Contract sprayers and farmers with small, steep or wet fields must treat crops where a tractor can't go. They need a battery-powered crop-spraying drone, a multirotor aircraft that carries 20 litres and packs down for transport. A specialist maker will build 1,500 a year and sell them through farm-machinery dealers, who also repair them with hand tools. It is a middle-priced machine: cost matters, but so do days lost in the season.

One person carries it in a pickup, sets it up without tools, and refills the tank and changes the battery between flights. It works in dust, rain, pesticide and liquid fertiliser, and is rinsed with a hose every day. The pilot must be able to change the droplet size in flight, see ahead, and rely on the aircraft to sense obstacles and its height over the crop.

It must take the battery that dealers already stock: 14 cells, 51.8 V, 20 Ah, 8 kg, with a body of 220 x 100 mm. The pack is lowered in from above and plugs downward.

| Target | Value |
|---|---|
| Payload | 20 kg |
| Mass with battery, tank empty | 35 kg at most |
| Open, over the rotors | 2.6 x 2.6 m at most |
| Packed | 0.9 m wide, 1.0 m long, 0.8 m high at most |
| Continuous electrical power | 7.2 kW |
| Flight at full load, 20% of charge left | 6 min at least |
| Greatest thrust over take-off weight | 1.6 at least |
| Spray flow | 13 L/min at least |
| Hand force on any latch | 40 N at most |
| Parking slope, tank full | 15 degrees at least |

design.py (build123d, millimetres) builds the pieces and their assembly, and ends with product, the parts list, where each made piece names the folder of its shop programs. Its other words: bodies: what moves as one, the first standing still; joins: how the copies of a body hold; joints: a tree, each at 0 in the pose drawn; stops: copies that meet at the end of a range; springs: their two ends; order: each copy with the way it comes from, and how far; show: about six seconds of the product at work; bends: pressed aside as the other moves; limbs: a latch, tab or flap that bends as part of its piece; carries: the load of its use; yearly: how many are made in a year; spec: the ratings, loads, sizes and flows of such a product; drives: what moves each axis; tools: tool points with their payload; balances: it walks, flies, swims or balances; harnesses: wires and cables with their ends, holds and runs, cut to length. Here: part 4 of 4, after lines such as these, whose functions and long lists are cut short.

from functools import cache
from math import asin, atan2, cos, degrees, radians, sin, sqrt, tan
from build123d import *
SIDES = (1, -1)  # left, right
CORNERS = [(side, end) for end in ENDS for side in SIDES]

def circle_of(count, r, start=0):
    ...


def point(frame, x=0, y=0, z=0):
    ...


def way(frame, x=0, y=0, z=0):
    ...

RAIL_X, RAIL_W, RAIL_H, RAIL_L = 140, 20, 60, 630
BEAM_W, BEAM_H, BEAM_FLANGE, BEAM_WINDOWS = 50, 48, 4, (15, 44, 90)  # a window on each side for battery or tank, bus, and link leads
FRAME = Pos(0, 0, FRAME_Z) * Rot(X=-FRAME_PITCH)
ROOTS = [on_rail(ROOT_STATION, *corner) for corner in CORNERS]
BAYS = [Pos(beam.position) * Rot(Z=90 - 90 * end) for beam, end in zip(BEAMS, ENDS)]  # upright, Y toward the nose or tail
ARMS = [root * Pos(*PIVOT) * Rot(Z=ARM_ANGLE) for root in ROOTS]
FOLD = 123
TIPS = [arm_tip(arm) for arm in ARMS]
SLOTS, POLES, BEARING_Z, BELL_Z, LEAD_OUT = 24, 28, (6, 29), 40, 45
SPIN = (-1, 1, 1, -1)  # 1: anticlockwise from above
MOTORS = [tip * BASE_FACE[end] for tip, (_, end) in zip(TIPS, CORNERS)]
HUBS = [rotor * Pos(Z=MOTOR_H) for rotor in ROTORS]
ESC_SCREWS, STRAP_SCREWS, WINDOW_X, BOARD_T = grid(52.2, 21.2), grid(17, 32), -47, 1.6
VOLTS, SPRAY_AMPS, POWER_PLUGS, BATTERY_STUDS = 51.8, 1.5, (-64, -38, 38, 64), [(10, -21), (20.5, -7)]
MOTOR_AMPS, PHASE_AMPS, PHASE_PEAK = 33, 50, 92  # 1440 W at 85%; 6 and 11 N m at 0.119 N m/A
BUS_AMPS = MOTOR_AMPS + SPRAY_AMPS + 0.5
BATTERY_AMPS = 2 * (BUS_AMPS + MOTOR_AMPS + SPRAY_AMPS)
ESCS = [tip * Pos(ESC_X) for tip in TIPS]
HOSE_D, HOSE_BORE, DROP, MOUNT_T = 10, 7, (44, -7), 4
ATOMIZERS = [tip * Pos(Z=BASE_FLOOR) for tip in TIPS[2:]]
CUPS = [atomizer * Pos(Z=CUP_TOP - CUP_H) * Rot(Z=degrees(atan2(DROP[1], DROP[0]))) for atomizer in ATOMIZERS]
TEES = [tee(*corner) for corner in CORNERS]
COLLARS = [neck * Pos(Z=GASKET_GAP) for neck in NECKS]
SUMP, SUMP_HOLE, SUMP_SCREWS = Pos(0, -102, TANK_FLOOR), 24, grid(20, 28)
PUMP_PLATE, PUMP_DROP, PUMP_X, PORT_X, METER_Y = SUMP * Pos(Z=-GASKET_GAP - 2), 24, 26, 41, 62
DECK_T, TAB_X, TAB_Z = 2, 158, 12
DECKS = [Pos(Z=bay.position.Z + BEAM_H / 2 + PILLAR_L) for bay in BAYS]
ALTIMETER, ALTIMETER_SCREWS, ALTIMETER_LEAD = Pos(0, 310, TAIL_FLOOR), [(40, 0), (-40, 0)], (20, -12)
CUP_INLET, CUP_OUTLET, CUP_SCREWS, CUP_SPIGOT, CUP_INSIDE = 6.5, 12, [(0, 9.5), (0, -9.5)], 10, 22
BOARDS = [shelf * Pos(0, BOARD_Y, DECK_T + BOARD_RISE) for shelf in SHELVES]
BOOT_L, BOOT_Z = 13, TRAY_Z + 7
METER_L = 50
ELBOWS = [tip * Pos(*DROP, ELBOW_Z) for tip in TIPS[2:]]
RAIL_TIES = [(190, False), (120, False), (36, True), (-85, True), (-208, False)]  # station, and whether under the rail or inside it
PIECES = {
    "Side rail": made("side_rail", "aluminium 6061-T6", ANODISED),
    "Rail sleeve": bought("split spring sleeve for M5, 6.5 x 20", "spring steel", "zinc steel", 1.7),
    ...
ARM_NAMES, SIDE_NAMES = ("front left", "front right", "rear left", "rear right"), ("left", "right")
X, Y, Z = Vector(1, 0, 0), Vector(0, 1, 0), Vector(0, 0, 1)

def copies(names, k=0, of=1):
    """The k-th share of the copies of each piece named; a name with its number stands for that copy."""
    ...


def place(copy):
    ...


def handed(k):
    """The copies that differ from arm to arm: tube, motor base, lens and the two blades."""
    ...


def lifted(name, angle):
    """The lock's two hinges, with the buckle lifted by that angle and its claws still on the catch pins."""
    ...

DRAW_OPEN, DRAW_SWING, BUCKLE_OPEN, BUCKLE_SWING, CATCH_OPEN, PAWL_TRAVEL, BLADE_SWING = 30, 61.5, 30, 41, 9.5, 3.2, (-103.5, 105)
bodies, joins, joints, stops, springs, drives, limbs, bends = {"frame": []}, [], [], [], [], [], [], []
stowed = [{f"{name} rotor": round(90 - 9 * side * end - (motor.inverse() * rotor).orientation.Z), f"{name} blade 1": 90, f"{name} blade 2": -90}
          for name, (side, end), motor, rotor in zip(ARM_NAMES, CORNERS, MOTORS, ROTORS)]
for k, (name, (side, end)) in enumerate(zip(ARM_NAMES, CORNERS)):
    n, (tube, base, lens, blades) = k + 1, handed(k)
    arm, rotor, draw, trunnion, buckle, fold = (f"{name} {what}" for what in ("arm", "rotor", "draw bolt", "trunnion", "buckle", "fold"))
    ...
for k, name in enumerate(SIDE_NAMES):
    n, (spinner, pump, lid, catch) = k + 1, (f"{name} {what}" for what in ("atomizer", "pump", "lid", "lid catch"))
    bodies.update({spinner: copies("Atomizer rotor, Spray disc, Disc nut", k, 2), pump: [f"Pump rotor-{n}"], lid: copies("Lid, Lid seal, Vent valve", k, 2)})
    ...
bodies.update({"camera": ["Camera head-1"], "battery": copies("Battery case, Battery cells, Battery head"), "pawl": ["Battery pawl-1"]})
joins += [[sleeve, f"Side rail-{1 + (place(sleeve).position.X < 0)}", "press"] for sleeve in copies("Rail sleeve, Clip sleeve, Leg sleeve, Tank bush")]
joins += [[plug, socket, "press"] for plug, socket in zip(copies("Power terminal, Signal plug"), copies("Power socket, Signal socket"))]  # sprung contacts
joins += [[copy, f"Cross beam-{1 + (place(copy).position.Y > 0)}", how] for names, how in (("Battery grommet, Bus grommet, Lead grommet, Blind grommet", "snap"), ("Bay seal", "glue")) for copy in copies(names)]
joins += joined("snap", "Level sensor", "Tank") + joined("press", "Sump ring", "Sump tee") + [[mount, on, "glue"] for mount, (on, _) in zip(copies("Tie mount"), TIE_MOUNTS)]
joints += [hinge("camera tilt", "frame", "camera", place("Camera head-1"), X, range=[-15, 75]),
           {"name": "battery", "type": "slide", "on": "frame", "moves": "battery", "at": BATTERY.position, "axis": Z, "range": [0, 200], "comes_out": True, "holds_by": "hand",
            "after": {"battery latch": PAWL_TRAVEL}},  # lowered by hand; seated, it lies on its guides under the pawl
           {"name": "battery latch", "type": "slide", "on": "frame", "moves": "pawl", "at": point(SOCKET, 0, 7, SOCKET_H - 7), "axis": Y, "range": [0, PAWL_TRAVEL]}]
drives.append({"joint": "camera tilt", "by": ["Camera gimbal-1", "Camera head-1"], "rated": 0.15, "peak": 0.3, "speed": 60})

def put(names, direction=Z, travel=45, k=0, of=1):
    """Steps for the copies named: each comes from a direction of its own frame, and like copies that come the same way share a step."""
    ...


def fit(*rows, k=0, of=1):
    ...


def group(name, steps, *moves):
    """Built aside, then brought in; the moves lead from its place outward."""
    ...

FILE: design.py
def arm_steps(k):
    name, (tube, base, lens, _), up = ARM_NAMES[k], handed(k), way(MOTORS[k], *Z)
    terminals = copies("Power terminal", k, 4)
    lower_bearing, upper_bearing = [{"put": copies("Bearing outer ring, Bearing inner ring", 2 * k + high, 8), "from": up * (2 * high - 1), "travel": 20} for high in (0, 1)]
    bell = fit(("Bell",), ("Motor shaft", Z, 60), ("Magnet ring", -Z), ("Fan, Fan screw",), k=k, of=4)
    motor = fit(("Stator carrier",), [lower_bearing], ("Bearing spacer, Wave spring",), [upper_bearing], [{"put": copies("Stator core, Stator winding", k, 4), "from": up, "travel": 40}], group(f"{name} bell", bell, up * 50), ("Retaining washer, Retaining screw",), k=k, of=4)
    board = fit(("Controller board",), ("Power socket, Signal socket", -Z), k=k, of=4)
    controller = fit(("Controller case",), ("Gap pad", -Z), ("Status window",), group(f"{name} board", board, way(TIPS[k], *-Z) * 30), [{"put": [f"Potting-{k + 1}"], "in_place": "poured"}], k=k, of=4)
    arm = fit(("Arm socket",), ("Hinge bush", Z, 12), (f"Catch pin-{2 * k + 1}", -Z, 30), (f"Catch pin-{2 * k + 2}", Z, 30), (tube, X, 70), ("Socket screw",), group(f"{name} base", fit((base,), ("Base insert, Motor sleeve",), k=k, of=4), way(TIPS[k], *X) * 60),
              ("Controller tray",), ("Tray strap", -Z), ("Strap screw, Strap nut, Signal plug",), (", ".join(terminals[:2]),), ("Cable cover",), group(f"{name} motor", motor, up * 30), ("Motor screw", Z, 20),
              (", ".join(terminals[2:]),), group(f"{name} controller", controller, way(TIPS[k], *Z) * 30), ("Case screw",), k=k, of=4)
    lock = fit(("Buckle, Trunnion",), (f"Draw washer-{2 * k + 2}, Draw spring", X, 20), [{"put": [f"Draw nut-{k + 1}"], "from": way(ARMS[k], *Y), "travel": 20}],
               (f"Draw washer-{2 * k + 1}, Buckle spring", -Z), ("Draw bolt", -Z, 75), k=k, of=4)
    return fit(group(f"{name} arm", arm, way(ARMS[k], *X) * 50), ("Hinge bolt", Z, 70), ("Hinge nut", Z, 12), group(f"{name} lock", lock, way(ARMS[k], *X) * 4, way(ARMS[k], 0.6, 1) * 60),
               [{"put": copies("Eye sleeve", k, 4), "from": way(ARMS[k], 0.6, 1), "travel": 40}], ("Buckle pin", Z * CORNERS[k][0] * CORNERS[k][1], 60), k=k, of=4)


def atomizer_steps(k):
    cup = fit(("Atomizer cup",), [{"put": copies("Atomizer motor, Atomizer rotor", k, 2), "from": way(CUPS[k], *Z), "travel": 80}], ("Atomizer screw",), ("Spray disc", -Z), ("Disc nut",), ("Drip valve", X), k=k, of=2)
    down = way(CUPS[k], *-Z)
    return fit(("Stalk mount", -Z), ("Mount screw", Z, 16), ("Stalk", -Z), ("Stalk pin",), ("Stalk grommet", Z, 12), group(f"{SIDE_NAMES[k]} drop", fit(("Hose elbow",), ("Drop hose",), k=k, of=2), way(ELBOWS[k], *X) * 30),
               group(f"{SIDE_NAMES[k]} cup", cup, down * 30), ("Cup screw",), k=k, of=2)

def tip_steps(k):
    _, _, lens, blades = handed(k)
    lower, upper = (", ".join(copies("Blade washer", k, 4)[high::2]) for high in (0, 1))
    propeller = fit((f"Hub, Blade sleeve, Blade spring, {lower}, {blades[0]}, {blades[1]}",), (f"{upper}, Bridge, Blade bolt",), k=k, of=4)
    return fit((f"Tip cap, Cap screw, Lamp board, {lens}",), group(f"{ARM_NAMES[k]} propeller", propeller, way(HUBS[k], *Z) * 30), ("Hub screw",), k=k, of=4)


def skid_steps(k):
    side = SIDE_NAMES[k]
    steps = fit((f"{side.title()} skid",), (f"Front {side} leg socket, Rear {side} leg socket", -Z, 50), (f"Skid screw-{k + 1}, Skid screw-{k + 3}, Skid nut-{k + 1}, Skid nut-{k + 3}",))
    return group(f"{side} skid", steps + [step for foot in (k, k + 2) for step in put("Foot half, Foot screw, Foot nut", k=foot, of=4)], way(FRAME, *-Z) * 30)


def cross_steps(k):
    upright, inverted = (1, 2) if k == 0 else (4, 3)
    return fit((f"Tee counter half-{upright}, Tee half-{inverted}",), [{"put": [f"Cross tube-{k + 1}"], "from": way(TEES[upright - 1], *Z), "travel": 30}], (f"Tee half-{upright}, Tee counter half-{inverted}",))


def shelf_steps(k):
    steps = fit((f"Shelf, Shelf nut, Board pillar, Board support, Pillar nut, {('Hub', 'Power')[k]} board-1, Board screw",), k=k, of=2)
    return group(f"shelf {k + 1}", steps, Z * -60) + put("Shelf screw", k=k, of=2)


pumps = fit(("Sump tee, Sump ring, Pump plate",), ("Sump strainer", -Z), *[[{"put": copies("Pump, Pump rotor", k, 2), "from": X * side, "travel": 80}] for k, side in enumerate(SIDES)], ("Pump hose",), ("Flowmeter", Y), ("Pump screw",))
lids = [step for k, name in enumerate(SIDE_NAMES) for step in group(f"{name} lid", fit(("Lid",), ("Lid seal", -Z), ("Vent valve",), k=k, of=2), way(COLLARS[k], *Z) * 30)]
tank = fit(("Tank",), ("Tank stud, Tank insert, Level sensor",), group("pumps", pumps, Z * -45), ("Sump screw, Collar gasket, Neck collar, Collar screw",), ("Neck basket", Z, 70), lids, ("Lid pin", Z, 50))
nose = fit(("Nose shell",), ("Obstacle radar, Radar screw",), ("Radar nut", Z, 12), [{"put": ["Camera gimbal-1", "Camera head-1"], "from": -Z, "travel": 20}], ("Camera screw", Z, 12))
order = fit(
    ("Side rail-2",), ("Cross beam, Mid beam, Side rail-1", X), ("Rail sleeve, Clip sleeve, Leg sleeve", Z, 70), ("Mid beam screw",), ("Hinge root", X), ("Root screw",), ("Arm clip", X), ("Clip screw, Clip nut, Clip liner, Battery guide, Guide screw, Tank bush",), ("Tie mount, Battery grommet, Blind grommet", Z, 10),
    skid_steps(0), skid_steps(1), ("Leg bolt", Z, 80), [{"put": copies("Leg nut", k, 2), "path": [way(FRAME, *-Z) * 11, X * -40 * side]} for k, side in enumerate(SIDES)], cross_steps(0), cross_steps(1), ("Tee screw, Tee nut",),
    ("Whip antenna", -Z), ("Whip screw",), *map(arm_steps, range(4)), ("Grommet", Z, 32), ("Base screw",), *map(atomizer_steps, (0, 1)), shelf_steps(0), shelf_steps(1), ("Deck pillar, Bay seal",),
    group("nose deck", put("Nose deck") + put("Deck nut", Z, 8, 0, 2) + put("Damper, Damper nut, Flight controller, Damper screw, Radio, Radio screw, Radio nut, Satellite antenna"), Z * 30),
    group("tail deck", fit(("Tail deck",), put("Deck nut", Z, 8, 1, 2), [{"put": copies("Battery socket, Battery pawl"), "from": Z, "travel": 20}], ("Socket bolt, Socket nut",)), Z * 30), ("Deck screw",), group("tank", tank, Z * 300), ("Tank screw",), ("Bus grommet, Lead grommet", Z, 10),
    group("nose shell", nose, Z * -120), group("tail shell", fit(("Tail shell",), ("Height radar", -Z), ("Height radar screw",)), Z * -100), ("Shell screw",), ("Nose cover, Tail cover", Z, 80), ("Cover screw", Z, 15),
    *map(tip_steps, range(4)), [{"put": bodies["battery"], "from": Z, "travel": 380, "aside": {"Battery pawl-1": Y * PAWL_TRAVEL}}])


# ---------------------------------------------------------------- Wiring and hoses
# Rails:  VBAT 51.8 V (58.8 full), 139 A (320 A peak), from the battery through its own switch and precharge, the socket and the power board; one bus a side to the hub board
#         +12V, four rails of 1 A from fused 100 V converters on the hub board; each lamp, radar and sensor has a resettable fuse
#         +5V 1 A for the flight controller from a fused 100 V converter of its own, and through a second diode from the radio's rail; each speed controller makes its own 12 V and 3.3 V
# Rotor motors: speed controller, 33 A by the arm harness (200 C silicone AWG10, good for 51 A), 50 A and 92 A peak in the phase leads; sensorless, no brake
# Commands: CAN at 500 kbit/s, which the arms' 1.1 m stubs allow, on screened twisted pairs
# Atomizers: own driver, 3 A fuse on the power board, speed from the hub board, by the rear arm harness.  Lamps: switched on the hub board, by the arm harness
# Pumps: own driver, 3 A fuse and speed on the hub board; with the flowmeter and the empty-tank sensor by the tank harness
# Radars, camera with its tilt servo and headlights, radio, flight controller: a lead each.  Antennas: coax to the radio and the flight controller
# Stop: the remote disarms over the radio, a controller stops when its commands stop, and the battery's switch cuts everything

HUB, POWER, BRANCH = "Hub board-1", "Power board-1", 65
COLOURS = {"GND": "black", "CANH": "yellow", "CANL": "green", "LAMP": "blue"}


def on_board(board, n, **more):
    return {"board": board, "ref": f"J{n}", "keyed": "by colour and reach", **more}


def on_unit(copy, by, at, out, row=X, **more):
    frame = place(copy)
    return {"on": copy, "by": by, "at": point(frame, *at), "out": way(frame, *out), "row": way(frame, *row), **more}


def terminal(k, n):
    return on_unit(f"Power terminal-{5 * k + n}", "mould", (BOOT_L, 0, BOOT_Z), X, Y)


def tie(n, bundle, **more):
    mount = f"Tie mount-{n}"
    return {"tie": mount, "at": point(place(mount), z=4 + bundle / 2), "along": way(place(mount), *X), **more}


def gland(copy):
    return {"by": copy, "at": point(place(copy), z=-1.5), "along": way(place(copy), *Z)}


def led(frame, *points):
    return [point(frame, *at) for at in points]


def wires(nets, start, end, first=1, amps=0.3, size="AWG24"):
    """Pin for pin, from the pin first of the start to pin 1 of the end."""
    feeds = lambda net: net.startswith(("+", "VBAT", "FUSED"))
    return [[net, f"{start}.{first + n}", f"{end}.{n + 1}", f"{size} silicone {'red' if feeds(net) else COLOURS.get(net, 'white')}", amps if feeds(net) or net in ("GND", "LAMP") else 0.02]
            for n, net in enumerate(nets.split())]


def can_pair(start, end, first=1):
    """The screen's drain wire is the third core."""
    return {"kind": "2x0.09 screened twisted pair, PTFE", "d": 2.4, "from": start, "to": end,
            "cores": [[net, str(pin), str(pin), COLOURS[net], 0.02] for pin, net in enumerate(("CANH", "CANL", "GND"), first)]}


def atomizer_plug(k, out, **more):
    """One half of the sealed pair in the end of a rear tube, behind the tip cap"""
    return {"on": handed(k)[0], "by": "M8 3", "at": point(TIPS[k], -12, 5.5, -10), "out": way(TIPS[k], *out), **more}


def arm_harness(k):
    (side, end), n, tip, esc = CORNERS[k], k + 1, TIPS[k], ESCS[k]
    rear, hand, bay, letter = end > 0, side * end, BAYS[end > 0], "LR"[k % 2]
    board, late = (HUB, POWER)[rear], {"after": f"@shelf {rear + 1}"}
    harness = {
        "name": f"{ARM_NAMES[k].capitalize()} arm", "after": f"Power terminal-{5 * k + 2}",
        "ends": {"power": on_board(board, 4 if hand > 0 else 1, **late), "signal": on_board(board, 6 if hand > 0 else 5, **late),
                 "plus": terminal(k, 1), "minus": terminal(k, 2), "bus": on_unit(f"Signal plug-{n}", "mould", (BOOT_L, 0, BOOT_Z), X, Y), "lamp": on_board(f"Lamp board-{n}", 1)},
        "holds": {"beam": {"by": f"Grommet-{n}", "at": point(ROOTS[k], 1 - RAIL_W), "along": X}, "split": {"at": point(tip, -30, 8, 2), "along": way(tip, *X)},
                  "channel": {"by": "glue", "on": handed(k)[0], "at": point(tip, -42, 0, 25.2), "along": way(tip, *X)}},
        "runs": [["power", 90, *led(bay, (hand * 78, 2, -3)), "beam"],
                 ["signal", 165, *led(bay, (hand * 66, 72, 20), (hand * 82, 30, 6), (hand * 96, 4, 2)), "beam"],
                 {"via": ["beam", 622 - BRANCH * rear, *led(ROOTS[k], (4, 0, 0), (36, 22, 0)), *led(ARMS[k], (36, 40, 0), (300, 40, 0)), *["branch", BRANCH] * rear, "split"], "cover": "braid"},
                 ["split", 179, *led(tip, (26, 9, -5), (45, 10, 10), (28, 5, 25)), "channel"],
                 ["split", 100, *led(tip, (26, 0, 6)), "lamp"],
                 ["channel", 121, *led(esc, (45, 8, 25), (15, 8, 25)), "plus"],
                 ["channel", 121, *led(esc, (45, -8, 25), (15, -8, 25)), "minus"],
                 ["channel", 135, *led(esc, (56, 0, 24), (38, 7, 30), (15, 8, 30), (-10, 0, 28)), "bus"]],
        "wires": wires("GND", "power", "minus", 1, MOTOR_AMPS, "AWG10") + wires("VBAT", "power", "plus", 2, MOTOR_AMPS, "AWG10")
        + wires(f"+12V{letter}>+12V LAMP", "signal", "lamp", 4, 0.12, "AWG26"),
        "cables": [can_pair("signal", "bus")]}
    if rear:
        harness["ends"]["atomizer"] = atomizer_plug(k, -X, mates=f"{SIDE_NAMES[k % 2].title()} atomizer.plug")
        harness["holds"]["branch"] = {"at": point(tip, -30 - BRANCH, 8, 2), "along": way(tip, *X)}
        harness["runs"] += [{"via": ["branch", 56, "atomizer"], "cover": "sleeve"}]
        harness["wires"] += wires(f"FUSED{letter} GND SPIN{letter}", "signal", "atomizer", 6, SPRAY_AMPS)
    return harness


def atomizer_lead(k):
    """It is drawn up through the stalk's grommet before it gets its plug."""
    tip, stalk, letter = TIPS[k + 2], ATOMIZERS[k], "LR"[k]
    return {"name": f"{SIDE_NAMES[k].title()} atomizer", "after": f"@{SIDE_NAMES[k]} cup",
            "ends": {"plug": atomizer_plug(k + 2, X, mates=f"{ARM_NAMES[k + 2].capitalize()} arm.atomizer", fitted_in_place=True),
                     "motor": on_unit(f"Atomizer motor-{k + 1}", "lead", (*circle_of(1, 13, 60)[0], 44), Z, circle_of(1, 1, 150)[0], pitch=1.4)},
            "holds": {"stalk": {"tie": f"Stalk-{k + 1}", "at": point(stalk, 10.5, 8.5, -78), "along": way(stalk, *Z)}, "gland": gland(f"Stalk grommet-{k + 1}")},
            "runs": [{"via": ["plug", 122, *led(tip, (34, 7, -20), (32, 8, -60)), "stalk", 42, "gland", 21, "motor"], "cover": "sleeve"}],
            "wires": wires(f"FUSED{letter} GND SPIN{letter}", "plug", "motor", 1, SPRAY_AMPS)}


def phase_leads(k):
    return {"name": f"{ARM_NAMES[k].capitalize()} phases", "after": f"Power terminal-{5 * k + 5}",
            "ends": {"motor": on_unit(f"Stator winding-{k + 1}", "lead", (-LEAD_OUT, 0, 3), -X, Y, pitch=5.8), **{phase: terminal(k, n) for n, phase in enumerate("UVW", 3)}},
            "runs": [["motor", length + 3 * (k // 2), phase] for phase, length in zip("UVW", (55, 52, 55))],
            "wires": [[phase, f"motor.{n}", f"{phase}.1", "6 mm2 silicone black", PHASE_AMPS] for n, phase in enumerate("UVW", 1)]}


def rail_harness(k):
    """Along a rail from the power board to the hub board; the left one carries the signals too."""
    side, first = SIDES[k], 1 + k * len(RAIL_TIES)
    nose, tail = BAYS
    holds = {"tail beam": gland(f"Bus grommet-{3 + k}"), **{f"tie {n}": tie(first + n, 11) for n in range(len(RAIL_TIES))}, "nose beam": gland(f"Bus grommet-{2 - k}")}
    harness = {
        "name": f"{SIDE_NAMES[k].title()} bus", "after": "@shelf 2", "holds": holds,
        "ends": {"tail": on_board(POWER, 3 - k), "nose": on_board(HUB, 2 + k)},
        "runs": [{"via": ["tail", 54, "tail beam", 115, *led(tail, (side * 66, -50, 0), (side * 105, -52, -4)), "tie 0",
                          70, "tie 1", 91, *led(FRAME, (side * 124, 88, -35)), "tie 2", 122, "tie 3", 132, *led(FRAME, (side * 127, -145, -42), (side * 123, -178, -32)), "tie 4",
                          115, *led(nose, (-side * 105, -42, -14), (-side * 66, -50, -6)), "nose beam", 54, "nose"], "cover": "braid"}],
        "wires": wires("GND VBAT", "tail", "nose", 1, BUS_AMPS, "AWG10")}
    if side > 0:
        holds.update({"tail window": gland("Lead grommet-3"), "nose window": gland("Lead grommet-2")})
        harness["ends"].update({"tail link": on_board(POWER, 7), "nose link": on_board(HUB, 7)})
        harness["runs"] += [{"via": [f"{name} link", 150, *led(bay, (hand * 38, 70, 22), (hand * 56, 34, 10), (hand * 84, 4, 9)), f"{name} window", length, hold], "cover": "braid"}
                            for name, bay, hand, length, hold in (("tail", tail, 1, 70, "tie 0"), ("nose", nose, -1, 62, "tie 4"))]
        harness["wires"] += wires("+12VTAIL GND LAMP SPINL SPINR", "tail link", "nose link", amps=0.5)
        harness["cables"] = [can_pair("tail link", "nose link", 6)]
    return harness


def lead(name, after, start, through, end, nets, amps, size="AWG26"):
    return {"name": name, "after": after, "ends": {"a": start, "b": end}, "runs": [{"via": ["a", *through, "b"], **({"cover": "twisted"} if " " in nets else {})}], "wires": wires(nets, "a", "b", 1, amps, size)}


def coax(name, after, start, end, tape, run):
    return {"name": name, "after": after, "ends": {"a": start, "b": end}, "holds": {"tape": {"by": "tape", "on": tape[0], "at": tape[1], "along": X}}, "runs": [["a", *run, "b"]],
            "cables": [{"kind": "RG178 coax", "d": 1.8, "from": "a", "to": "b"}]}


DECK_TOP = DECKS[0] * Pos(Z=DECK_T)
harnesses = [
    *map(arm_harness, range(4)), *map(phase_leads, range(4)), *map(atomizer_lead, (0, 1)), *map(rail_harness, (0, 1)),
    *[lead(f"Battery {name} {k + 1}", "@tail deck", on_unit("Battery socket-1", "lead", (side * x, -7, 0), -Z), [(130, 145)[k], *led(BAYS[1], (side * x, -44, 14), (side * x, -25, -2), (side * x, -10, -1))],
           on_board(POWER, n + k, by="ring M5", at=point(BOARDS[1], side * BATTERY_STUDS[k][0], BATTERY_STUDS[k][1], BOARD_T + 4), out=-Y, mm2=16), net, BATTERY_AMPS / 2, "16 mm2")
      for name, net, n, side in (("plus", "VBAT", 10, 1), ("minus", "GND", 12, -1)) for k, x in enumerate((BEAM_WINDOWS[0] - 4, BEAM_WINDOWS[0] + 4))],
    lead("Battery data", "@tail deck", on_unit("Battery socket-1", "lead", (-15, 3, 0), -Z, pitch=1.5), [180, *led(BAYS[1], (-15, -33, 12), (-15, -24, 6), (-15, 20, 8), (-20, 68, 24))], on_board(POWER, 9), "CANH CANL", 0.02),
    lead("Height radar", "@tail shell", on_unit("Height radar-1", "lead", (*ALTIMETER_LEAD, 0), Z, pitch=1.3), [140, *led(BAYS[1], (20, 35, -10), (20, 48, 18), (6, 90, 24))], on_board(POWER, 8), "+12VRADAR GND CANH CANL", 0.25),
    lead("Obstacle radar", "@nose shell", on_unit("Obstacle radar-1", "lead", (20, 18, -16), -Z, pitch=1.3), [60, *led(BAYS[0], (-20, 114, 22))], on_board(HUB, 11), "+12VRADAR GND CANH CANL", 0.25),
    lead("Camera", "@nose shell", on_unit("Camera gimbal-1", "lead", (0, -6, 0), Z, pitch=1.3), [115, *led(BAYS[0], (12, 124, -10), (20, 116, 20))], on_board(HUB, 12), "+12VCAMERA GND TILT +12VBEAM VIDEOP VIDEON", 1.2),
    lead("Flight controller", "@nose deck", on_unit("Flight controller-1", "JST GH 6", (0, -25, 10), -Y), [125, *led(DECK_TOP, (0, -330, 14), (0, -353, -15))], on_board(HUB, 9), "+5VFLIGHT GND CANH CANL UP DOWN", 0.8),
    lead("Radio", "@nose deck", on_unit("Radio-1", "JST GH 6", (0, -28, 10), -Y), [125, *led(DECK_TOP, (-76, -330, 8), (-64, -360, -18))], on_board(HUB, 10), "+12VRADIO GND UP DOWN VIDEOP VIDEON", 0.5),
    {"name": "Tank", "after": "@tank",
     "ends": {"hub": on_board(HUB, 8), "meter": on_unit("Flowmeter-1", "lead", (16, 60, -30), -Y, pitch=1.5), "level": on_unit("Level sensor-1", "lead", (0, 6, 8), Y, pitch=1.5),
              **{name: on_unit(f"Pump-{k + 1}", "lead", (0, -21, 85), -Y, Z, pitch=1.5) for k, name in enumerate(SIDE_NAMES)}},
     "holds": {"beam": gland("Lead grommet-1"), "split": {"at": (0, -184, 370), "along": Z}},
     "runs": [["hub", 105, *led(BAYS[0], (2, 46, 18), (10, 22, 0)), "beam"],
              *[{"via": via, "cover": "sleeve"} for via in (["beam", 120, "split"], ["split", 52, "level"],
                                                            ["split", 275, *led(PUMP_PLATE, (16, -76, 40), (20, -62, -15), (25, -10, -50), (20, 26, -46)), "meter"],
                                                            *[["split", 210, *led(PUMP_PLATE, (side * 45, -76, 40), (side * 102, -60, -12)), name] for side, name in zip(SIDES, SIDE_NAMES)])]],
     "wires": wires("FUSEDL GND PUMPL", "hub", "left", 1, SPRAY_AMPS) + wires("FUSEDR GND PUMPR", "hub", "right", 4, SPRAY_AMPS)
     + wires("+12VMETER GND FLOWL FLOWR", "hub", "meter", 7, 0.1) + wires("+5VLEVEL GND EMPTY", "hub", "level", 11, 0.02)}]

for k, (name, side) in enumerate(zip(SIDE_NAMES, SIDES)):
    harnesses += [
        coax(f"{name.title()} satellite antenna", f"Satellite antenna-{k + 1}", on_unit(f"Satellite antenna-{k + 1}", "lead", (0, -11, 4), -Y), on_unit("Flight controller-1", "SMA", (side * 16, -30, 10), -Y),
             ("Nose deck-1", point(DECK_TOP, side * 100, -312, 1)), [75, *led(DECK_TOP, (side * 128, -296, 2)), "tape", 102, *led(DECK_TOP, (side * 30, -312, 12))]),
        coax(f"{name.title()} whip antenna", "@nose deck", on_unit(f"Whip antenna-{k + 1}", "lead", (0, -6, -16), -Y), on_unit("Radio-1", "SMA", (side * 16, 33, 10), Y),
             ("Nose deck-1", point(DECKS[0], (20, -122)[k], -198, -1)), [(205, 165)[k], *led(FRAME, (side * 125, -192, -50), (side * 105, -195, -10)), "tape", 105, *led(DECK_TOP, ((-50, -100)[k], -186, -2))]),
        {"name": f"{name.title()} hose", "after": f"Hose elbow-{k + 1}",
         "ends": {"a": on_unit("Flowmeter-1", "fitting", (side * PORT_X, METER_Y - 13 + METER_L, -PUMP_DROP), Y, after="@tank"), "b": on_unit(f"Hose elbow-{k + 1}", "fitting", (-24, 0, 0), -X, Y, after=f"Hose elbow-{k + 1}")},
         "runs": [["a", 1060, (side * 70, 50, 243), (side * 135, 92, 266), (side * 174, 150, 320), *led(ROOTS[k + 2], (24, -45, 0), (34, -15, 0)), *led(ARMS[k + 2], (26, 26, 0), (300, 26, 0)), "b"]],
         "cables": [{"kind": "white PU hose", "d": HOSE_D, "from": "a", "to": "b"}]}]

# ---------------------------------------------------------------- The product

spinning = {**{f"{name} rotor": 1080 * spin for name, spin in zip(ARM_NAMES, SPIN)}, **{f"{name} {what}": 1440 for name in SIDE_NAMES for what in ("pump", "atomizer")}}
show = [
    {"light": True, "seconds": 0.2}, {"move": {**spinning, "camera tilt": 60}, "seconds": 3, "steady": True},  # spray
    {"move": {"camera tilt": 0, **{joint: angle + spinning.get(joint, 0) for pose in stowed for joint, angle in pose.items()}}, "seconds": 1},  # stow
    *[{"move": {joint: value for name in ARM_NAMES for joint, value in lifted(name, angle).items()}, "seconds": 0.15, "steady": True} for angle in (18, 36, 55)],  # unlock
    {"move": {f"{name} {what}": angle for name in ARM_NAMES for what, angle in (("draw bolt", DRAW_OPEN), ("buckle", BUCKLE_OPEN))}, "seconds": 0.2},
    {"move": {f"{name} fold": FOLD for name in ARM_NAMES}, "seconds": 1.5}]

product = {
    "name": "Agricultural spraying drone",
    "yearly": 1500,
    "pieces": PIECES,
    "bodies": bodies,
    "joins": joins,
    "joints": joints,
    "stops": stops,
    "springs": springs,
    "limbs": limbs,
    "bends": bends,
    "drives": drives,
    "harnesses": harnesses,
    "order": order,
    "show": show,
    "balances": True,
    "tools": [{"on": "Tank-1", "at": [0, -45, 450], "payload_kg": 20}],
    "carries": [{"on": ["Tank-1"], "newtons": 200}],
    "spec": {"grams": 31500, "volts": VOLTS, "watts": round(VOLTS * BATTERY_AMPS, -2),
             "flows": [{"of": "water", "bar": 1, "in": point(SUMP, z=8), "out": point(cup, CUP_OUTLET, 0, 1), "bore": 5} for cup in CUPS]},
}
